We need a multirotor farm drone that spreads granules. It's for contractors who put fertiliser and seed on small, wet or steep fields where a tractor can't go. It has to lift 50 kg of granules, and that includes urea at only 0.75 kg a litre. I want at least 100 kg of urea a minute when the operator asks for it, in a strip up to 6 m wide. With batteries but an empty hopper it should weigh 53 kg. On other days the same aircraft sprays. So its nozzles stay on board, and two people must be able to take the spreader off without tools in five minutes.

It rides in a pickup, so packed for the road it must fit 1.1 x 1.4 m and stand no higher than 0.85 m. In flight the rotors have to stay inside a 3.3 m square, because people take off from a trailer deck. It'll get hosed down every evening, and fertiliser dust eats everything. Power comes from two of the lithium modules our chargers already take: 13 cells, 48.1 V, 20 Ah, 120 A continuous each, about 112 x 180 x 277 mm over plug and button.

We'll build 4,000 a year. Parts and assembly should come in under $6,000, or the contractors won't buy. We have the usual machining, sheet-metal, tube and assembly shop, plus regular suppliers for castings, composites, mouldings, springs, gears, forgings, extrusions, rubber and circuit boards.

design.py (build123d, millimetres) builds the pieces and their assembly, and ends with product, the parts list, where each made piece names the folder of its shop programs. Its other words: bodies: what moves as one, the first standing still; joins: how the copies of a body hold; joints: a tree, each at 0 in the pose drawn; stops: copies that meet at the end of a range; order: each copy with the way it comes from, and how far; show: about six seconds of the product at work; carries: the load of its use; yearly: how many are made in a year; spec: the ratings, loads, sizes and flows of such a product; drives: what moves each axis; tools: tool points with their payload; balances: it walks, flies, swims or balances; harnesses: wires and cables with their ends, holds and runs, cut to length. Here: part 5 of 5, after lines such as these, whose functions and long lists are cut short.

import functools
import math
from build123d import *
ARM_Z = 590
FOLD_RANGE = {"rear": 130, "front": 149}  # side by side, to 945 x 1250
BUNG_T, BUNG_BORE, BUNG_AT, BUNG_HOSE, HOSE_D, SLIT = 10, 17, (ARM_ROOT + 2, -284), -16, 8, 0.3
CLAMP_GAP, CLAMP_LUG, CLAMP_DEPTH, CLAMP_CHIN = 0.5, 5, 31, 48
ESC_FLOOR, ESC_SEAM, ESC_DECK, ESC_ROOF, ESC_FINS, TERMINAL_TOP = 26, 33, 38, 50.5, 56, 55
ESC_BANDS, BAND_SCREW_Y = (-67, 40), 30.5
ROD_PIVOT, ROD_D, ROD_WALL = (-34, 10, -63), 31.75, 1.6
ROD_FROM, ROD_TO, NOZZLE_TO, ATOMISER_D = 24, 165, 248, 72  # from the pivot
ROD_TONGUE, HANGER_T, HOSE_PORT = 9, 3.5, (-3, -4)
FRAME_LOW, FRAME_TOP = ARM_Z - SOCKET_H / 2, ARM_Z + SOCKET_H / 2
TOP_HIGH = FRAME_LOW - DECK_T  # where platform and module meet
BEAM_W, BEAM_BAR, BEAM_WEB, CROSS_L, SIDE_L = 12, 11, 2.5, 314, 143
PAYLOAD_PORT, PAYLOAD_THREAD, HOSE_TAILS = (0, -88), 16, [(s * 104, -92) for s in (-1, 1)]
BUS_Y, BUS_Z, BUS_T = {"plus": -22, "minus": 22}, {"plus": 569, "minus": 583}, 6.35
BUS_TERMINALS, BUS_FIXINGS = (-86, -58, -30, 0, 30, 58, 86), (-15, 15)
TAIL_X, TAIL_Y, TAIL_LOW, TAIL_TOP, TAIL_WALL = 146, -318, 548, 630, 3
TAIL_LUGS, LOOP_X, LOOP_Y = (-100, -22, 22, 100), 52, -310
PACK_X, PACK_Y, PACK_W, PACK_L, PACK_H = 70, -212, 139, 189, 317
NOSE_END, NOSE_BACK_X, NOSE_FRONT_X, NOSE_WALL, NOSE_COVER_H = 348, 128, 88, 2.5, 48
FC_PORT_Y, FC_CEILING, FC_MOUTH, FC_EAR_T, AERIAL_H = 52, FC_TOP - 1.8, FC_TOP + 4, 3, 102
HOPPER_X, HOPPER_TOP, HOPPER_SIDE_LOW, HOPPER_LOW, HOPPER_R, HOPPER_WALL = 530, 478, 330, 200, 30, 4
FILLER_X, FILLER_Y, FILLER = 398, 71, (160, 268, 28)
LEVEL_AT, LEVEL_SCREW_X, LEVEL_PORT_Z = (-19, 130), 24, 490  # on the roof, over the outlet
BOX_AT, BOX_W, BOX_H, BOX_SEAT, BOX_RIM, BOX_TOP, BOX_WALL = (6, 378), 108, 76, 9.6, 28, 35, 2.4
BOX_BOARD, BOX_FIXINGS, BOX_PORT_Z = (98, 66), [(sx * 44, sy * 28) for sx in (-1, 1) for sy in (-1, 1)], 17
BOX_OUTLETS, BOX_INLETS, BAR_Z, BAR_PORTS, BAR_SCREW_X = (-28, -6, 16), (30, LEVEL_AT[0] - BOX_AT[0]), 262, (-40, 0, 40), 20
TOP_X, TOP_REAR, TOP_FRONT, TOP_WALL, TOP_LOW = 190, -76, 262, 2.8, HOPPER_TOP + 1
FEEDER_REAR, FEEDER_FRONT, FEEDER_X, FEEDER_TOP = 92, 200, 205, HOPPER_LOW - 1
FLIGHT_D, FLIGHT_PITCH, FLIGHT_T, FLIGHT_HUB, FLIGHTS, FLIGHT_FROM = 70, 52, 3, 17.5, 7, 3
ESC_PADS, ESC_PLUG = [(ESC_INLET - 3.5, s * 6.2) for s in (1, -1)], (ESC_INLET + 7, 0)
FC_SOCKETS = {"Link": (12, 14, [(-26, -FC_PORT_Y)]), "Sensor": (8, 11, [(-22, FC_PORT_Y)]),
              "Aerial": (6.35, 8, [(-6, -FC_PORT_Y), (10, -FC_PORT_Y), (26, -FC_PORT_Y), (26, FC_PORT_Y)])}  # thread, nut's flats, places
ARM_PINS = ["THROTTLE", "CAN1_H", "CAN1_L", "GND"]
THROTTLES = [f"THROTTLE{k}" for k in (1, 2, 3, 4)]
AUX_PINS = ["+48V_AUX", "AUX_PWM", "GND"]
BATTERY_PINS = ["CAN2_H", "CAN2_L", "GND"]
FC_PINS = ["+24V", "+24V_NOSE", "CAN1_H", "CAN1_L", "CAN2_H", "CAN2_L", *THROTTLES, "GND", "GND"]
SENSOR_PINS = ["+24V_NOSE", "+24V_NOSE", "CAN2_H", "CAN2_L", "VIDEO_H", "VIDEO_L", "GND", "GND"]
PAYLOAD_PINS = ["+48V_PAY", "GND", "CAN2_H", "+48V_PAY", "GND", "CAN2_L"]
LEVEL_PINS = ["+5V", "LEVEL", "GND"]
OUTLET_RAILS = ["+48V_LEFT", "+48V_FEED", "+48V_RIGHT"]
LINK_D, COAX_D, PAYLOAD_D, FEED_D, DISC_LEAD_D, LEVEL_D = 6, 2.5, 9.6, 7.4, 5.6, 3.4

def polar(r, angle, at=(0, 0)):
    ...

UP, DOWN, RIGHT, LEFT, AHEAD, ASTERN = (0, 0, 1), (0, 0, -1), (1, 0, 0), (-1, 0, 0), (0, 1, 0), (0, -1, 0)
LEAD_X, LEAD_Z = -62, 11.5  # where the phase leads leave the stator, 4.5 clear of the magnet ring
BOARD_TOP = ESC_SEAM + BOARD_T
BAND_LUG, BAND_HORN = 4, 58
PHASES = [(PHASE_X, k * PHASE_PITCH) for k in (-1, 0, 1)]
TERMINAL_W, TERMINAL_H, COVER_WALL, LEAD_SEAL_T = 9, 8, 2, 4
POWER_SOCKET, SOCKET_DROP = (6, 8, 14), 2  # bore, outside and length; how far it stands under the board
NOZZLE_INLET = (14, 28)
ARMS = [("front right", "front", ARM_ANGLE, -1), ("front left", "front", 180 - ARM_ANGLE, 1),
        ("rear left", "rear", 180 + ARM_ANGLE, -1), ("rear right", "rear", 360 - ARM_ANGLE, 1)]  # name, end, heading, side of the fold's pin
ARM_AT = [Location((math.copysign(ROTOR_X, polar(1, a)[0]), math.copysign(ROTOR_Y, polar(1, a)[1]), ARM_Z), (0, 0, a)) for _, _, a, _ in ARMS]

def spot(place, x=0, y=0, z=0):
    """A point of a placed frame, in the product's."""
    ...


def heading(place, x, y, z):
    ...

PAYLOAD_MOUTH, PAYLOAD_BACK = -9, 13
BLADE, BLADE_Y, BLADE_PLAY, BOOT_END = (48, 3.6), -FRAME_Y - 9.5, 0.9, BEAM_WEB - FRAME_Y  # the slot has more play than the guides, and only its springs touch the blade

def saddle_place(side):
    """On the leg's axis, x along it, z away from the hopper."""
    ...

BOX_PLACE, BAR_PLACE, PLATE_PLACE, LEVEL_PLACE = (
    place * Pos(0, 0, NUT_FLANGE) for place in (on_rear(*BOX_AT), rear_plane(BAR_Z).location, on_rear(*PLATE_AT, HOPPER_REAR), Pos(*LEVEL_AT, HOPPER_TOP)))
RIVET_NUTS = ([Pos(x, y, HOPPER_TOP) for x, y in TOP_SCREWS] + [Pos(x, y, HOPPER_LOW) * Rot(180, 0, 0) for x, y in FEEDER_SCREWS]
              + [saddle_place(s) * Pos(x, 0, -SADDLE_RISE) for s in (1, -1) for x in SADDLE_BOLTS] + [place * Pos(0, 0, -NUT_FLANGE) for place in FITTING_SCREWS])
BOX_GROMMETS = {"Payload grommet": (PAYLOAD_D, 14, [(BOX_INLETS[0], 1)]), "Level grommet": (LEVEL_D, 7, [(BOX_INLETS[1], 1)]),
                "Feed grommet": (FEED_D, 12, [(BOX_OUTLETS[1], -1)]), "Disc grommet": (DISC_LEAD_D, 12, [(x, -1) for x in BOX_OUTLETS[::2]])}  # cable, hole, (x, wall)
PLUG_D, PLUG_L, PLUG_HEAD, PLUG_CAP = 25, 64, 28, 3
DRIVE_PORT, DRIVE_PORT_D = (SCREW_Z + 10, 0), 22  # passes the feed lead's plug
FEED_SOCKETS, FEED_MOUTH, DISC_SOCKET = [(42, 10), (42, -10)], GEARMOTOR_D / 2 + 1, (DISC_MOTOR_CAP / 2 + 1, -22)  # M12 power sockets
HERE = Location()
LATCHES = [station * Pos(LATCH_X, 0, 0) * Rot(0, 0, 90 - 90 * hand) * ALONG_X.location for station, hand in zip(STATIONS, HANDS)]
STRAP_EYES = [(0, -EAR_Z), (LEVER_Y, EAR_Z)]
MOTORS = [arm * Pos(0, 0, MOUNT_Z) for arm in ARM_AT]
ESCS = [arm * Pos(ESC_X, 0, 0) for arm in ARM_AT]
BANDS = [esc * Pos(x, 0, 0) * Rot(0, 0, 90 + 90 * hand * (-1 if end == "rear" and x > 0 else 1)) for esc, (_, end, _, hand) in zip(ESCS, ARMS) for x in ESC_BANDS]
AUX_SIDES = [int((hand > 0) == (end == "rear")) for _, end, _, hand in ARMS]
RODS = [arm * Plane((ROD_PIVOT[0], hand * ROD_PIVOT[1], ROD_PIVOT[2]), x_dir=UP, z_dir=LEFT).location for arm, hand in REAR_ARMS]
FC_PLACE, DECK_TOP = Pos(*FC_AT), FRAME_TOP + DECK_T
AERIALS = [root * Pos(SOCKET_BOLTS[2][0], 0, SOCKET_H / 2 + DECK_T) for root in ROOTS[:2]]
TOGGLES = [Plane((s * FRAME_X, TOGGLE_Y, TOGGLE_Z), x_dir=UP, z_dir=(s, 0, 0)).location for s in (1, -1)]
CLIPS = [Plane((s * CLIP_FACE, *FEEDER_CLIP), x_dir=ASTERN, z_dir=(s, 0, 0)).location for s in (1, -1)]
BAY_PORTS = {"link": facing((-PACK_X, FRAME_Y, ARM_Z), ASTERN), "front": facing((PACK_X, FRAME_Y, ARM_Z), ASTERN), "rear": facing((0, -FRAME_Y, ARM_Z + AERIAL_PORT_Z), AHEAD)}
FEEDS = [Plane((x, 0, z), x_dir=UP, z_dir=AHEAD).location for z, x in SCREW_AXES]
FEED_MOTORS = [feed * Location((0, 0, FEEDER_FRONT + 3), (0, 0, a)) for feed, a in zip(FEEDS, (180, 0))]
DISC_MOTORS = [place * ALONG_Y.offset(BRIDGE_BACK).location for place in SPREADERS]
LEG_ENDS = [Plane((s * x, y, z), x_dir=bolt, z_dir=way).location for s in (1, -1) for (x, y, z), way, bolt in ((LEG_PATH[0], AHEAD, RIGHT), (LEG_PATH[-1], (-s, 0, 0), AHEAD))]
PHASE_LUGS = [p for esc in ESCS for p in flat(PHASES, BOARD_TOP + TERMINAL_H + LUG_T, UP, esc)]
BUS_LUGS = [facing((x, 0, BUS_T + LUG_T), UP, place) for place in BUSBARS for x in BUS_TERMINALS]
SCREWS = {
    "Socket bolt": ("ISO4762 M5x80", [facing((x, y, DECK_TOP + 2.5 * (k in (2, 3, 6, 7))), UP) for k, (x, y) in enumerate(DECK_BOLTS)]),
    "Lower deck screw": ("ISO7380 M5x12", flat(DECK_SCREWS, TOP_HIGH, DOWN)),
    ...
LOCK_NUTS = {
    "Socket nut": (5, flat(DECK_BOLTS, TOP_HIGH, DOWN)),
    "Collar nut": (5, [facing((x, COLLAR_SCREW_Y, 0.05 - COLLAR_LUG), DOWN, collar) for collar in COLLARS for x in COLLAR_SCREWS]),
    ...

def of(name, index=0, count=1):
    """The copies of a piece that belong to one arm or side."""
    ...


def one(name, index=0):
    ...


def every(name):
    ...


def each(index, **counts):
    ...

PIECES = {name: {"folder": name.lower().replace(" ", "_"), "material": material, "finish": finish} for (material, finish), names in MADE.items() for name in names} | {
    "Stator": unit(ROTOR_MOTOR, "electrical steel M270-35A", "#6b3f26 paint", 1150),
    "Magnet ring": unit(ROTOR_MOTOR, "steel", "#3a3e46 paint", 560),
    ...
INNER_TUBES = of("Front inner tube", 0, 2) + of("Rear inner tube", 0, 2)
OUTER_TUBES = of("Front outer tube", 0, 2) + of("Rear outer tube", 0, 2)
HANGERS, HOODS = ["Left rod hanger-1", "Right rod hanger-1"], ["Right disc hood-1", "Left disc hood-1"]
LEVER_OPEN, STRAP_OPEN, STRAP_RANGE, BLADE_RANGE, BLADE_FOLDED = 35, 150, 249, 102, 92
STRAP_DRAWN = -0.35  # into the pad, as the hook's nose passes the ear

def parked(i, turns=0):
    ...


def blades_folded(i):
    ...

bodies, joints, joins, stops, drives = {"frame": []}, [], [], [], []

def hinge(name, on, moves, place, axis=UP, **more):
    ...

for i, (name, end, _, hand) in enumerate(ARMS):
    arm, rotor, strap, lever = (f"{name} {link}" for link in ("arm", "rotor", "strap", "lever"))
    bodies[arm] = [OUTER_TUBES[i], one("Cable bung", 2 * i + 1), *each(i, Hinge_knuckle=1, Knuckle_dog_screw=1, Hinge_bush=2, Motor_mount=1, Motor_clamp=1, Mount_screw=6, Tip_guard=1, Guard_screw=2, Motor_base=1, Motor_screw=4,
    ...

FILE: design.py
for k, side in enumerate(("right", "left")):
    feed, spreader = f"{side} feed screw", f"{side} disc"
    bodies[feed] = each(k, Feed_motor_output=1, Screw_shaft=1, Screw_flight=FLIGHTS, Flight_clip=2)
    bodies[spreader] = each(k, Disc_motor_shaft=1, Spreading_disc=1, Disc_washer=1, Disc_screw=1)
    hinge(feed, "frame", feed, FEEDS[k] * Pos(0, 0, FEEDER_FRONT))
    hinge(spreader, "frame", spreader, DISC_MOTORS[k], (0, 0, 2 * k - 1))
    drives += [{"joint": feed, "by": each(k, Feed_motor=1, Feed_motor_output=1), "rated": 5, "peak": 10, "speed": 2880, "brake": False},
               {"joint": spreader, "by": each(k, Disc_motor=1, Disc_motor_shaft=1), "rated": 1, "peak": 2, "speed": 9600, "brake": False}]  # 75 kg a minute up to 1000 rpm, light seed above
    joins += [[one("Shaft seal", k), "Drive case-1", "press"], [one("Battery head", k), one("Battery latch", k), "snap"], [one("Hose tail", k), "Lower deck-1", "press"]]
    joins += [[copy, seat, "press"] for piece, seat in (("Clip insert", "Feeder housing-1"), ("Catch insert", HOODS[k])) for copy in of(piece, k, 2)]  # the inserts are knurled and melted in
    joins += [[one("Nut plate", k), "Module frame-1", "glue"], *([copy, "Hopper-1", "snap"] for copy in of("Lid catch", k, 2))]
joins += [[one("Socket seal", i), one("Arm socket", i), "glue"] for i in range(4)] + [["Bay gasket-1", "Upper deck-1", "glue"]]  # the gaskets are self-adhesive
FC_SOCKET_COPIES, FC_NUT_COPIES = ([copy for kind, (*_, places) in FC_SOCKETS.items() for copy in of(f"{kind} {piece}", 0, len(places))] for piece in ("socket", "socket nut"))
joins += [[copy, "Flight controller board-1", "solder"] for copy in FC_SOCKET_COPIES]
joins += [["Spreader hub gasket-1", "Spreader hub base-1", "glue"], ["Vent membrane-1", "Flight controller base-1", "glue"]]
joins += [[nut, "Hopper-1", "crimp"] for nut in of("Rivet nut", 0, len(RIVET_NUTS))]
joins += [[cap, "Lower deck-1", "glue"] for cap in of("Peg cap", 0, 2)]


# ---------------------------------------------------------------- order of assembly

def put(names, way=None, travel=60, frame=HERE, **more):
    return {"put": [names] if isinstance(names, str) else names} | ({"from": heading(frame, *way), "travel": travel} if way else {}) | more


def drive_in(name, index=0, count=None):
    """Steps that bring screws or nuts along their own axes."""
    size, places = (SCREWS | LOCK_NUTS)[name]
    count, ways = count or len(places), {}
    for copy, place in zip(of(name, index, count), places[index * count:]):
        ways.setdefault(tuple(v + 0.0 for v in heading(place, *UP)), []).append(copy)
    return [put(names, way, float(size.split("x")[1]) + 1 if name in SCREWS else max(10, 1.5 * size)) for way, names in ways.items()]


def group(name, steps, way, travel, frame=HERE):
    return [{"group": name, "steps": steps}, put("@" + name, way, travel, frame)]

def arm_steps(i):
    name, end, _, hand = ARMS[i]
    arm, latch = ARM_AT[i], LATCHES[i]
    steps = [put(one("Root collar", i), RIGHT, 40, arm), *drive_in("Collar screw", 2 * i, 2),
             *group(f"{name} stub", [put(INNER_TUBES[i]), put(one("Cable bung", 2 * i), LEFT, 20, arm), put(one("Hinge fork", i), RIGHT, 60, arm), *drive_in("Fork dog screw", i, 1)], RIGHT, 150, arm),
             *drive_in("Root dog screw", i, 2), *drive_in("Collar clamp screw", i, 2), *drive_in("Collar nut", i, 2), *drive_in("Collar screw", 2 * i + 1, 2),
             *group(f"{name} boom", [put(OUTER_TUBES[i]), put(one("Cable bung", 2 * i + 1), LEFT, 270, arm), put(one("Hinge knuckle", i), LEFT, 100, arm), *drive_in("Knuckle dog screw", i, 1),
                                     put(one("Hinge bush", 2 * i), UP, 15), put(one("Hinge bush", 2 * i + 1), DOWN, 15)], (0, hand, 0), 90, arm),
             put(one("Hinge pin", i), UP, 80), put(one("Pin clip", i), LEFT, 12, arm),
             *group(f"{name} bow", [put(one("Latch pad", i)), put(of("Latch strap", i, 2), RIGHT, 20, latch)], RIGHT, 60, latch),
             put(one("Latch lever", i), path=[[1.5 * v for v in heading(latch, *LEFT)], [0, 0, 40]]), put(one("Lever washer", i), UP, 20),
             *[put(copy, path=[[28 * v for v in heading(latch, *UP)], [0, 0, z]]) for copy, (_, z) in zip(of("Latch screw", i, 2), STRAP_EYES)], *drive_in("Latch nut", i, 2)]
    bell = [put(one("Motor bell", i)), put(one("Motor shaft", i), UP, 75), put(one("Magnet ring", i), DOWN, 70), put(one("Cooling cover", i), UP, 20), *drive_in("Fan screw", i, 4)]
    motor = [put(one("Motor base", i)), put(each(2 * i, Bearing_outer_ring=1, Bearing_inner_ring=1), DOWN, 30), put(one("Bearing spacer", i), UP, 35),
             put(each(2 * i + 1, Bearing_outer_ring=1, Bearing_inner_ring=1), UP, 30),
             put(one("Stator", i), UP, 60), *group(f"{name} bell", bell, UP, 70), put(one("Shaft sleeve", i), DOWN, 15), put(one("Circlip", i), DOWN, 15),
             put(one("Motor mount", i), DOWN, 20), *drive_in("Motor screw", i, 4)]
    steps += [*group(f"{name} motor", motor, UP, 50), put(one("Motor clamp", i), DOWN, 50), *drive_in("Mount screw", i, 6), put(one("Tip guard", i), RIGHT, 40, arm), *drive_in("Guard screw", i, 2),
              *controller_steps(i)]
    if end == "front":
        return steps + [put(one("Spare plug", i), AHEAD, 25, BANDS[2 * i + 1])]
    k, rod = i - 2, RODS[i - 2]
    lance = [put(one("Spray rod", k)), put(one("Rod head", k), DOWN, 40, rod), put(each(k, Atomiser_motor=1, Atomiser_shaft=1), UP, 30, rod), *drive_in("Rod screw", k, 2),
             put(one("Atomiser disc", k), UP, 20, rod), *drive_in("Atomiser screw", k, 1), put(one("Nozzle fitting", k), DOWN, 12, rod)]
    return steps + [put(HANGERS[k], DOWN, 20), *drive_in("Hanger screw", k, 3), put(one("Hose coupling", k), DOWN, 20), *group(f"{name} lance", lance, DOWN, 50), put(of("Rod spring", k, 2), DOWN, 30),
                    *drive_in("Rod pivot screw", k, 1), *drive_in("Rod pivot nut", k, 1)]


def controller_steps(i):
    name = ARMS[i][0]
    return [*group(f"{name} controller tray", [put(one("Controller base", i)), put(each(i, Controller_grommet=1, Blind_grommet=1), DOWN, 15), put(one("Inlet seal", i), UP, 15)], UP, 40),
            put(of("Controller band", i, 2), DOWN, 40), *drive_in("Band screw", i, 4), put(one("Controller gasket", i), UP, 15),
            *group(f"{name} board", [put(one("Controller board", i)), put(each(i, Phase_terminal=3, Power_socket=2), UP, 20)], UP, 30),
            *group(f"{name} controller lid", [put(one("Controller case", i)), put(one("Gap pad", i), DOWN, 10)], UP, 30), *drive_in("Controller screw", i, 6),
            put(one("Terminal gasket", i), UP, 20), put(of("Lug washer", i, 3), UP, 10), *drive_in("Phase screw", i, 3)]


def cover_steps(i):
    return [put(one("Lead seal", i), UP, 20), put(one("Terminal cover", i), UP, 30), *drive_in("Terminal cover screw", i, 2)]


def rotor_steps(i):
    def washers(name, upper):
        return put(of(name, i, 4)[upper::2], UP, 25)
    links = [f"{ARMS[i][0]} blade {k}" for k in (1, 2)]
    blades = [step for link in links for step in group(link, [put(bodies[link][1]), put(bodies[link][0], UP, 40)], UP, 40)]
    steps = [put(one("Blade clamp", 2 * i)), *drive_in("Blade bolt", i, 2), put(of("Blade bush", i, 2), UP, 40), washers("Rubber washer", 0), washers("Acetal washer", 0), *blades,
             washers("Acetal washer", 1), washers("Rubber washer", 1), put(one("Blade clamp", 2 * i + 1), UP, 30), *drive_in("Blade nut", i, 2)]
    return [*group(f"{ARMS[i][0]} propeller", steps, UP, 30), *drive_in("Rotor screw", i, 4)]


def battery_steps(k):
    head = [put(one("Battery head", k)), put(one("Battery handle", k), UP, 20), *drive_in("Handle screw", k, 2)]
    steps = [put(one("Cell module", k)), put(one("Battery shell", 2 * k), AHEAD, 100), put(one("Battery shell", 2 * k + 1), ASTERN, 100), *drive_in("Shell screw", k, 8),
             put(one("Battery floor", k), DOWN, 20), put(of("Battery foot", k, 4), DOWN, 50), *drive_in("Foot screw", k, 4), *group(f"battery head {k + 1}", head, UP, 50), *drive_in("Head screw", k, 4)]
    return group(f"battery {k + 1}", steps, UP, 320)


def spreader_steps(k):
    screw = [put(one("Screw shaft", k)), put(one("Flight clip", 2 * k + 1), LEFT, 20, FEEDS[k]), *[put(copy, ASTERN, 210) for copy in of("Screw flight", k, FLIGHTS)[::-1]],
             put(one("Flight clip", 2 * k), LEFT, 45, FEEDS[k])]
    thrower = [put(one("Disc bridge", k)), put(each(k, Disc_motor=1, Disc_motor_shaft=1), ASTERN, 50), *drive_in("Disc motor screw", k, 4), put(one("Spreading disc", k), AHEAD, 30),
               put(one("Disc washer", k), AHEAD, 40), *drive_in("Disc screw", k, 1)]
    hood = [put(HOODS[k]), put(of("Catch insert", k, 2), UP, 10, CLIPS[k]), put(one("Catch plate", k), UP, 20, CLIPS[k]), *drive_in("Hood catch screw", k, 2),
            *group(f"thrower {k + 1}", thrower, ASTERN, 70), *drive_in("Bridge screw", k, 4)]
    return [*group(f"feed screw {k + 1}", screw, ASTERN, 140), *group(f"disc unit {k + 1}", hood, ASTERN, 120), *clip_steps("Clip", k, CLIPS[k], 5, 2)]


def lid_steps(k):
    return group(f"lid {k + 1}", [put(of("Lid catch", k, 2)), put(one("Lid", k), UP, 25), put(one("Lid gasket", k), DOWN, 25), *drive_in("Lid screw", k, 4)], UP, 30)


def clip_steps(kind, k, place, hook, count):
    return [put([one(f"{kind} {part}", k) for part in ("base", "lever", "bail")], path=[[hook * v for v in heading(place, *RIGHT)], [20 * v for v in heading(place, *UP)]]),
            put(of(f"{kind} screw", k, count), UP, 30, place)]


FEEDER_STEPS = [put("Feeder housing-1"), *group("drive case", [put("Drive case-1"), put(of("Shaft seal", 0, 2), ASTERN, 20)], AHEAD, 30),
                *[put(each(k, Feed_motor=1, Feed_motor_output=1), AHEAD, 60) for k in (0, 1)], *drive_in("Feed motor screw")]
MODULE_STEPS = [
    put("Hopper-1"), *[put(one("Rivet nut", k), UP, 15, place) for k, place in enumerate(RIVET_NUTS)], put("Module frame-1", UP, 30), *drive_in("Hopper screw"), put(of("Nut plate", 0, 2), UP, 75),
    put("Spreader hub base-1", ASTERN), put("Junction bar-1", UP, 30, BAR_PLACE), put("Level sensor-1", UP, 100), put("Rating plate-1", ASTERN), *drive_in("Hopper fitting screw"),
    put(["Payload grommet-1", "Level grommet-1"], UP, 10), put(["Feed grommet-1", *of("Disc grommet", 0, 2)], DOWN, 10),
    put("Spreader board-1", ASTERN), *drive_in("Spreader board screw"), put("Spreader hub gasket-1", ASTERN), put("Spreader hub cover-1", ASTERN), *drive_in("Spreader hub screw"),
    put("Feeder gasket-1", DOWN, 20), *group("feeder", FEEDER_STEPS, DOWN, 40), *drive_in("Feeder screw"), *[put(of("Clip insert", k, 2), UP, 10, clip) for k, clip in enumerate(CLIPS)],
    *spreader_steps(0), *spreader_steps(1), put("Drive grommet-1", AHEAD, 6), put("Drive cover-1", AHEAD), *drive_in("Drive cover screw"),
    *[step for k, (side, way) in enumerate((("Right", RIGHT), ("Left", LEFT)))
      for step in group(f"{side.lower()} skid", [put(f"{side} leg-1"), *[put(one("Leg plug", n), UP, PLUG_L + 6, LEG_ENDS[n]) for n in (2 * k, 2 * k + 1)]], way, 150)],
    *drive_in("Leg bolt"), *drive_in("Leg nut"),
    *[step for k, s in enumerate((1, -1)) for step in (put(one("Leg saddle", k), path=[[0, 190, 0], [s * 300, 0, 0]]), put(one("Saddle cap", k), UP, 20, saddle_place(s)))], *drive_in("Saddle bolt")]
ORDER = [
    put("Lower deck-1"), put(of("Peg cap", 0, 2), UP, 20), put(of("Arm socket", 0, 4), UP), put(of("Socket seal", 0, 4), UP, 70),
    put(of("Cross beam", 0, 2) + of("Side beam", 0, 2), UP), *drive_in("Lower deck screw"), put("Payload socket-1", DOWN, 20), put("Payload socket nut-1", UP, 15),
    put(["Link grommet-1", "Front aerial grommet-1"], AHEAD, 10), put("Rear aerial grommet-1", ASTERN, 10),
    put("Keeper-1", RIGHT, 20), put("Keeper-2", LEFT, 20), *drive_in("Keeper screw"), *[put(of("Keeper nut", k, 2), path=[[x, 0, 0], [0, 0, 60]]) for k, x in enumerate((-20, 20))],
    put("Busbar carrier-1", UP, 80), *drive_in("Carrier screw"), put(of("Busbar", 0, 2) + ["Hub board-1"], UP), *drive_in("Busbar screw"), *drive_in("Hub board screw"),
    put("Tail frame-1", ASTERN), *drive_in("Tail screw"), put(of("Battery socket", 0, 2), path=[[0, -8, 0], [0, 0, 80]]), put(every("Battery socket screw"), path=[[0, 24, 0], [0, 0, 70]]),
    put(of("Battery latch", 0, 2), AHEAD, 30), *drive_in("Battery latch screw"), put("Loop aerial-1", UP, 30), *drive_in("Loop aerial screw"),
    put("Upper deck-1", UP), *drive_in("Upper deck screw"), put(of("RTK aerial", 0, 2), UP), *drive_in("Socket bolt"), *drive_in("Socket nut"),
    put("Nose frame-1", AHEAD), *drive_in("Nose screw"), put("Sensor module-1", AHEAD), *drive_in("Radar screw"),
    *group("flight controller", [put("Flight controller base-1"), put("Vent membrane-1", UP, 15),
                                 put(of("Damper", 0, 2), LEFT, 20), put(of("Damper", 1, 2), RIGHT, 20), put("Flight controller gasket-1", UP, 15),
                                 *group("flight board", [put("Flight controller board-1"), put(FC_SOCKET_COPIES, UP, 20)], UP, 30), put("Flight controller case-1", UP),
                                 put(of("Sealing washer", 0, 4), UP, 10), *drive_in("Flight controller screw"), put(FC_NUT_COPIES, UP, 10)], UP, 80),
    *drive_in("Flight controller foot screw"),
    *[step for i in range(4) for step in arm_steps(i)], put([one("Lug washer", len(PHASE_LUGS) + k) for k in range(len(BUS_LUGS))], UP, 10), *drive_in("Terminal screw"),
    *[step for i in range(4) for step in cover_steps(i)],
    *group("spreader module", MODULE_STEPS, DOWN, 60), *[step for k in (0, 1) for step in clip_steps("Toggle", k, TOGGLES[k], 7, 4)], put(of("Hose tail", 0, 2), DOWN, 20),
    put("Bay gasket-1", UP, 10), put("Bay cover-1", UP), *drive_in("Bay cover screw"), put("Nose cover-1", UP), *drive_in("Nose cover screw"),
    *[step for i in range(4) for step in rotor_steps(i)], *battery_steps(0), *battery_steps(1), *lid_steps(0), *lid_steps(1)]


# ---------------------------------------------------------------- wiring
# +48V       two 13S packs in parallel on the busbars, 48.1 V; each pack has its own switch and fuse, and its button cuts the supply
#            the pair is rated 240 A without end. A laden hover draws 280 A for the half minute that the first 15 kg take to leave, and 110 A when empty;
#            the rotors' 440 N is a gust load for the structure, and is drawn for seconds only
# +48V_PAY   23.3 A at the drives' rated torques, through the hub's 30 A blade fuse; the spreader board has blade fuses of 20 A for the feed (14.5 A) and 7.5 A for each disc (4.4 A)
# +48V_AUX   3 A from each controller board, for the atomiser
# +24V       1 A from the hub, for the flight controller, which draws 0.5 A while the modem sends
# +24V_NOSE  1 A from the hub's second converter, for the sensor module
# +12V, +5V, +3V8, +3V3  made on the board that uses them
# Rotor motors: controller boards, 100 A rms at the rated 18 N m and 180 A for seconds at the peak; arm harness and phase leads. They have no brake and no encoder.
#            Each takes its own throttle pulse, and CAN 1 at 250 kbit/s if that fails.
# Feed and disc motors: their own drivers on CAN 2; payload cable, drive leads and junction bar, with a plug at each motor.
# Atomisers: their own drivers, by a pulse from the controller board; atomiser lead.
# Level sensor: spreader board; level lead. Radars, camera and aerials: flight controller; sensor lead and four coax leads.

LENGTHS = {  # free lengths between ends and holds
    "front plus": 160, "front minus": 120, "front hub": 160, "rear plus": 145, "rear minus": 170, "rear hub": 240, "front fold": 635, "rear fold": 645,
    "aux loop": 150, "aux rod": 72, "hose loop": 305, "hose rod": 113, "hose bay": 102, "hose fold": 650, "hose tip": 320,
    "battery signal": 190, "loop tail": 145, "loop gap": 110, "level roof": 120, "feed slope": 145,
    "esc_plus": 80, "esc_minus": 80, "esc": 95, "phase": 39, "spare": 130, "aux": 125, "battery plus": 86, "battery minus": 135, "hub plus": 110, "hub minus": 36, "link bay": 140, "link nose": 100, "sensor": 54,
    "Right RTK lead": 205, "Left RTK lead": 225, "Radio lead": 285, "loop port": 53, "loop bay": 270, "loop nose": 125, "payload bay": 210, "payload drop": 93, "payload box": 20,
    "level drop": 170, "level box": 22, "drive box": 20, "drive 1": 105, "drive 2": 102, "drive 3": 105, "disc": 145, "feed case": 175, "feed link": 70,
}


def cut(name):
    return LENGTHS[name]


def plug(board, ref, **more):
    return {"board": board, "ref": ref} | more


def end_on(copy, at, out, frame=HERE, by="lead", **more):
    return {"on": copy, "by": by, "at": spot(frame, *at), "out": heading(frame, *out)} | more


def lug(pole, x, angle):
    return end_on(one("Busbar", pole == "minus"), (x, BUS_Y[pole], BUS_Z[pole] + BUS_T), (*polar(1, angle if x >= 0 else 180 - angle), 0), by="ring M5", row=list(UP))


def hold(at, along, frame=HERE, **by):
    return by | {"at": spot(frame, *at), "along": heading(frame, *along)}


def cable(kind, d, start, finish, nets, amps):
    colours = {"+": "red", "G": "black"}
    cores = [[net, str(k), str(k), colours.get(net[0], "blue" if net.endswith("_L") else "white"), amps if net[0] in colours else 0.05] for k, net in enumerate(nets, 1)]
    return {"kind": kind, "d": d, "from": start, "to": finish} | ({"cores": cores} if nets else {})


def loom(start, finish, nets, power, signal, amps):
    return [[net, f"{start}.{a}", f"{finish}.{b}", f"{power if load == amps else signal} {colour}", load] for net, a, b, colour, load in cable("", 0, start, finish, nets, amps)["cores"]]


def lead(name, after, a, b, via, kind, d, nets=(), amps=0, **holds):
    """One cable from end a to end b."""
    return {"name": name, "after": after, "ends": {"a": a, "b": b}, "holds": holds, "runs": [["a", *via, "b"]], "cables": [cable(kind, d, "a", "b", nets, amps)]}


def drive_pins(rail):
    return [rail, "GND", "CAN2_H", "CAN2_L"]


def arm_wiring(i):
    name, end, _, hand = ARMS[i]
    arm, board, side = ARM_AT[i], one("Controller board", i), 1 if "right" in name else -1
    x, plus_angle, minus_angle = (side * BUS_TERMINALS[-1], 25, 30) if end == "front" else (side * BUS_TERMINALS[-2], -35, -40)
    laid, phase_z = one("Phase screw", 3 * i + 2), BOARD_TOP + TERMINAL_H
    bullets = [end_on(one("Power socket", 2 * i + k), (u, -v, ESC_SEAM - SOCKET_DROP), DOWN, ESCS[i], "bullet", amps=120, mm2=16) for k, (u, v) in enumerate(ESC_PADS)]
    trunk = {"name": f"{name} arm".capitalize(), "after": one("Band screw", 4 * i + 3),
             "ends": {"plus": lug("plus", x, plus_angle), "minus": lug("minus", x, minus_angle), "hub": plug("Hub board-1", f"J{5 + i}", keyed="by reach"),
                      "esc_plus": bullets[0], "esc_minus": bullets[1], "esc": plug(board, "J3")},
             "holds": {key: hold((BUNG_AT[k] + BUNG_T / 2, 0, 0), RIGHT, arm, by=one("Cable bung", 2 * i + k), after=laid) for k, key in enumerate(("root", "boom"))},
             "runs": [*[[key, cut(f"{end} {key}"), "root"] for key in ("plus", "minus", "hub")], {"via": ["root", cut(f"{end} fold"), "boom"], "cover": "braid"},
                      *[["boom", cut(key), key] for key in ("esc_plus", "esc_minus", "esc")]],
             "wires": [["+48V", "plus.1", "esc_plus.1", "AWG6 silicone red", 83], ["GND", "minus.1", "esc_minus.1", "AWG6 silicone black", 83]],
             "cables": [cable("4x0.14 screened flex cable", 4, "hub", "esc", [f"{THROTTLES[i]}>{ARM_PINS[0]}", *ARM_PINS[1:]], 0.05)]}
    phases = [{"name": f"{name} phase {phase}".capitalize(), "after": laid, "runs": [["terminal", cut("phase"), "winding"]],
               "ends": {"terminal": end_on(one("Phase terminal", 3 * i + k), (u, v, phase_z), RIGHT, ESCS[i], "ring M5", row=list(UP)), "winding": end_on(one("Stator", i), (LEAD_X, v, LEAD_Z), LEFT, MOTORS[i])},
               "wires": [[phase, "terminal.1", "winding.1", "16 mm2 silicone black", 100]]} for k, (phase, (u, v)) in enumerate(zip("UVW", PHASES))]
    pads = plug(board, f"J{4 + AUX_SIDES[i]}", out=list(DOWN))
    aux = ("3x0.25 flex cable", 4, AUX_PINS, 1.3)
    if end == "front":
        boot = end_on(one("Spare plug", i), (ESC_BANDS[1] - 10, -hand * (BAND_HORN - 6), -2.5), LEFT, ESCS[i], "mould", after=one("Spare plug", i))
        return [trunk, *phases, lead(f"{name} spare lead".capitalize(), board, pads, boot, [cut("spare"), spot(ESCS[i], -8, -hand * 44, -30)], *aux)]
    k, rod, beside = i - 2, RODS[i - 2], ROD_D / 2 + 2.1
    fitted = one("Rod pivot nut", k)
    union = end_on(one("Nozzle fitting", k), (NOZZLE_INLET[0], -hand * NOZZLE_INLET[1], NOZZLE_TO - 40), DOWN, rod, "fitting")
    coupling = [end_on(one("Hose coupling", k), (HOSE_PORT[0], hand * HOSE_PORT[1], z), way, arm, "fitting") for z, way in ((-CLAMP_DEPTH - HANGER_T - 14, DOWN), (-CLAMP_DEPTH, UP))]
    return [trunk, *phases,
            lead(f"{name} atomiser lead".capitalize(), board, pads, end_on(one("Atomiser motor", k), (0, hand * beside, ROD_TO - 20), DOWN, rod, after=fitted),
                 [cut("aux"), spot(arm, -150, hand * 31, -4), spot(arm, -114, hand * 23, -23), "tube", cut("aux loop"), spot(arm, -56, hand * 36, -46), "rod", cut("aux rod")], *aux,
                 tube=hold((-92, hand * 19.7, -19.7), RIGHT, arm, by="tape", on=OUTER_TUBES[i], after=fitted), rod=hold((0, hand * beside, 76), UP, rod, tie=one("Spray rod", k), after=fitted)),
            lead(f"{name} rod hose".capitalize(), fitted, coupling[0], union, [cut("hose loop"), "rod", cut("hose rod")], "black PU hose 8x5", HOSE_D,
                 rod=hold((0, -hand * (beside + 2), 100), UP, rod, tie=one("Spray rod", k))),
            lead(f"{name} arm hose".capitalize(), one("Hanger screw", 3 * k + 2), end_on(one("Hose tail", k), (*HOSE_TAILS[k], TOP_HIGH + 4), UP, by="fitting"), coupling[1],
                 [cut("hose bay"), "root", cut("hose fold"), "boom", cut("hose tip")], "black PU hose 8x5", HOSE_D,
                 **{key: hold((BUNG_AT[n] + BUNG_T / 2, 0, BUNG_HOSE), RIGHT, arm, by=one("Cable bung", 2 * i + n), after="Hose tail-2") for n, key in enumerate(("root", "boom"))})]


def battery_wiring(k, side):
    def tail(x, z):
        return end_on(one("Battery socket", k), (side * (PACK_X + x), BOOT_END, ARM_Z + z), AHEAD)
    x = side * BUS_TERMINALS[-3]
    return [{"name": f"Battery {k + 1} {pole}", "after": "Battery socket screw-4", "ends": {"socket": tail(offset, -2), "bar": lug(pole, x, angle) | {"mm2": 35}}, "runs": [["socket", cut(f"battery {pole}"), "bar"]],
             "wires": [[net, "socket.1", "bar.1", f"AWG2 silicone {colour}", 140]]} for pole, offset, angle, net, colour in (("plus", -6, -75, "+48V", "red"), ("minus", 6, -70, "GND", "black"))] + [
        lead(f"Battery {k + 1} signal", "Battery socket screw-4", tail(0, 8), plug("Hub board-1", f"J{9 + k}", keyed="by reach"), [cut("battery signal"), [side * 44, 0, 612]],
             "3x0.14 twisted cable", 3.4, BATTERY_PINS, 0.05)]


def loomed(name, after, a, b, runs, nets, power="AWG26", signal="AWG26", amps=0.95, **holds):
    return {"name": name, "after": after, "ends": {"a": a, "b": b}, "holds": holds, "runs": [{"via": via, "cover": "sleeve"} for via in runs], "wires": loom("a", "b", nets, power, signal, amps)}


def fc_socket(kind, by, k=0, **more):
    return end_on(one(f"{kind} socket", k), (*FC_SOCKETS[kind][2][k], FC_MOUTH), UP, FC_PLACE, by, **more)


def in_port(key, copy):
    return hold((0, 0, BEAM_WEB / 2), UP if key == "rear" else DOWN, BAY_PORTS[key], by=copy)


def in_box(name, k=0):
    x, s = BOX_GROMMETS[name][2][k]
    return hold((x, s * (BOX_H - BOX_WALL) / 2, BOX_PORT_Z), ASTERN, BOX_PLACE, by=one(name, k))


SPREADER, COAX = "Spreader board-1", ("coax RG316", COAX_D)
FC_FITTED, BOX_FITTED = "Flight controller foot screw-4", "Spreader board screw-4"
DISC_LEAD, FEED_LEAD = ("4x0.75 flex cable", DISC_LEAD_D), ("2x2.5 + 2x0.34 flex cable", FEED_D)
DISC_AMPS, FEED_AMPS = 4.4, 14.5  # drawn at the rated torques, with 80 % and 72 % of it at the shafts
PAYLOAD_AMPS = 2 * DISC_AMPS + FEED_AMPS
DRIVE_LEADS = list(zip(OUTLET_RAILS, (DISC_LEAD, FEED_LEAD, DISC_LEAD), (DISC_AMPS, FEED_AMPS, DISC_AMPS), (in_box("Disc grommet"), in_box("Feed grommet"), in_box("Disc grommet", 1))))


def feed_socket(k, n):
    z, x = FEED_SOCKETS[n]
    return end_on(one("Feed motor", k), (x, FEED_MOUTH, z), AHEAD, FEED_MOTORS[k], "M12 power 4", keyed="either socket serves")


HARNESSES = [
    *[harness for i in range(4) for harness in arm_wiring(i)], *battery_wiring(0, 1), *battery_wiring(1, -1),
    *[{"name": f"Hub {pole}", "after": "Hub board screw-4", "ends": {"bar": lug(pole, 0, angle), "pad": plug("Hub board-1", ref, out=list(UP))}, "runs": [["bar", cut(f"hub {pole}"), *via, "pad"]],
       "wires": [[net, "bar.1", "pad.1", f"AWG10 silicone {colour}", PAYLOAD_AMPS + 1]]}
      for pole, angle, via, ref, net, colour in (("plus", 85, [[-6, 22, 608]], "J1", "+48V", "red"), ("minus", 100, [], "J2", "GND", "black"))],
    lead("Flight controller link", FC_FITTED, plug("Hub board-1", "J4", fitted_in_place=True), fc_socket("Link", "M12 12", exit=list(ASTERN)), [cut("link bay"), [-35, 80, 600], "port", cut("link nose")],
         "12x0.14 twisted flex cable", LINK_D, FC_PINS, 0.63, port=in_port("link", "Link grommet-1")),
    lead("Sensor lead", FC_FITTED, fc_socket("Sensor", "M8 8", exit=list(AHEAD)), end_on("Sensor module-1", (0, NOSE_END, ARM_Z + 15), ASTERN), [cut("sensor")], "8x0.14 twisted flex cable", 4.9, SENSOR_PINS, 0.32),
    *[lead(name, FC_FITTED, end_on(one("RTK aerial", s < 0), AERIALS[s < 0].position + (-21 * s, 0, z), (-s, 0, 0)), fc_socket("Aerial", "SMA", socket, keyed="by reach"),
           [cut(name), [s * 120, y, FRAME_TOP + 4.5]], *COAX) for name, s, z, y, socket in (("Right RTK lead", 1, 8, 148.5, 2), ("Left RTK lead", -1, 8, 150, 0), ("Radio lead", 1, 13, 151.5, 3))],
    lead("Loop aerial lead", FC_FITTED, end_on("Loop aerial-1", (LOOP_X - 2, LOOP_Y - 1, TAIL_TOP), DOWN), fc_socket("Aerial", "SMA", 1, keyed="by reach", fitted_in_place=True),
         [cut("loop tail"), [40, -309, ARM_Z + 2], [6, -303, ARM_Z], "rear", cut("loop gap"), "front", cut("loop port"), "in", cut("loop bay"), [-14, -80, 592], [-8, 0, 610], [50, 70, 612], "out", cut("loop nose")], *COAX,
         **{key: hold((0, y, ARM_Z + 2.7), AHEAD, by="tape", on="Tail frame-1") for key, y in (("rear", -265), ("front", -160))},
         **{"in": in_port("rear", "Rear aerial grommet-1"), "out": in_port("front", "Front aerial grommet-1")}),
    loomed("Payload loom", "Terminal screw-14", plug("Hub board-1", "J3", fitted_in_place=True), end_on("Payload socket-1", (*PAYLOAD_PORT, TOP_HIGH + PAYLOAD_BACK), UP),
           [["a", cut("payload bay"), [16, 0, 618], "b"]], PAYLOAD_PINS, "AWG14 silicone", "AWG16 silicone", PAYLOAD_AMPS / 2),
    lead("Payload cable", BOX_FITTED, end_on("Payload socket-1", (*PAYLOAD_PORT, TOP_HIGH + PAYLOAD_MOUTH), DOWN, by="M17 6", after="@spreader module"), plug(SPREADER, "J1"),
         [cut("payload drop"), "box", cut("payload box")], "4x2.5 + 2x0.34 flex cable", PAYLOAD_D, PAYLOAD_PINS, PAYLOAD_AMPS / 2, box=in_box("Payload grommet")),
    lead("Level lead", BOX_FITTED, end_on("Level sensor-1", (0, -17, 6), ASTERN, LEVEL_PLACE), plug(SPREADER, "J5"),
         [cut("level roof"), "roof", cut("level drop"), [LEVEL_AT[0], TOP_REAR, LEVEL_PORT_Z], "box", cut("level box")],
         "3x0.14 cable", LEVEL_D, LEVEL_PINS, 0.06, roof=hold((LEVEL_AT[0], 0, HOPPER_TOP + 1.8), ASTERN, by="tape", on="Hopper-1"), box=in_box("Level grommet")),
    *[lead(f"Drive lead {k + 1}", BOX_FITTED, plug(SPREADER, f"J{2 + k}"), end_on("Junction bar-1", (BAR_PORTS[k], 26, 8), AHEAD, BAR_PLACE, "mould"),
           [cut("drive box"), "box", cut(f"drive {k + 1}")], *size, drive_pins(rail), amps, box=grommet) for k, (rail, size, amps, grommet) in enumerate(DRIVE_LEADS)],
    *[lead(f"Disc lead {k + 1}", f"@disc unit {k + 1}", end_on("Junction bar-1", (s * 47.5, 4, 8), (s, 0, 0), BAR_PLACE, "mould"),
           end_on(one("Disc motor", k), (DISC_SOCKET[0], 0, DISC_SOCKET[1]), RIGHT, DISC_MOTORS[k], "M12 power 4"), [cut("disc")], *DISC_LEAD, drive_pins(rail), DISC_AMPS)
      for k, (s, rail) in enumerate(zip((1, -1), OUTLET_RAILS[::-2]))],
    lead("Feed lead", "Feeder screw-6", end_on("Junction bar-1", (0, -13, 8), ASTERN, BAR_PLACE, "mould"), feed_socket(0, 1),
         [cut("feed slope"), [0, 60, 190], "ridge", cut("feed case"), [0, FEEDER_FRONT, DRIVE_PORT[0]]], *FEED_LEAD, drive_pins(OUTLET_RAILS[1]), FEED_AMPS,
         ridge=hold((0, 110, 185.2), AHEAD, by="glue", on="Feeder housing-1")),
    lead("Feed link", "Feed motor screw-8", feed_socket(0, 0), feed_socket(1, 0), [cut("feed link")], *FEED_LEAD, drive_pins(OUTLET_RAILS[1]), FEED_AMPS / 2),
]


def running(turns, feeding):
    """Rotors at so many turns; screws and discs with them while it spreads."""
    return ({f"{name} rotor": 360 * turns for name, *_ in ARMS}
            | {f"{side} {part}": 360 * feeding * ratio for side in ("right", "left") for part, ratio in (("feed screw", 1), ("disc", 3))})


product = {
    "name": "Farm quadcopter with granule spreader",
    "yearly": 4000,
    "pieces": PIECES,
    "bodies": bodies,
    "joins": joins,
    "joints": joints,
    "stops": stops,
    "drives": drives,
    "balances": True,  # it flies
    "tools": [{"on": "Hopper-1", "at": [0, FILLER_Y, HOPPER_SIDE_LOW], "payload_kg": 50}],
    "carries": [{"on": ["Hopper-1"], "newtons": 490}],  # the granules lie on the hopper's floor
    "order": ORDER,
    "harnesses": HARNESSES,
    "show": [{"move": running(1, 0), "seconds": 1}, {"move": running(5, 2), "seconds": 3, "steady": True}, {"move": {k: v for i in range(4) for k, v in parked(i, 6).items()} | {f"{name} strap": STRAP_DRAWN for name, *_ in ARMS}, "seconds": 1},
             {"move": {k: v for i in range(4) for k, v in blades_folded(i).items()} | {f"{name} lever": LEVER_OPEN for name, *_ in ARMS}, "seconds": 0.8},
             {"move": {f"{name} strap": STRAP_OPEN for name, *_ in ARMS}, "seconds": 0.5},
             *[{"move": {f"{end} {side} fold": FOLD_RANGE[end] for side in ("right", "left")}, "seconds": 1} for end in ("front", "rear")]],
    "spec": {"size": [None, None, 725], "grams": 53000, "volts": 48.1},
}
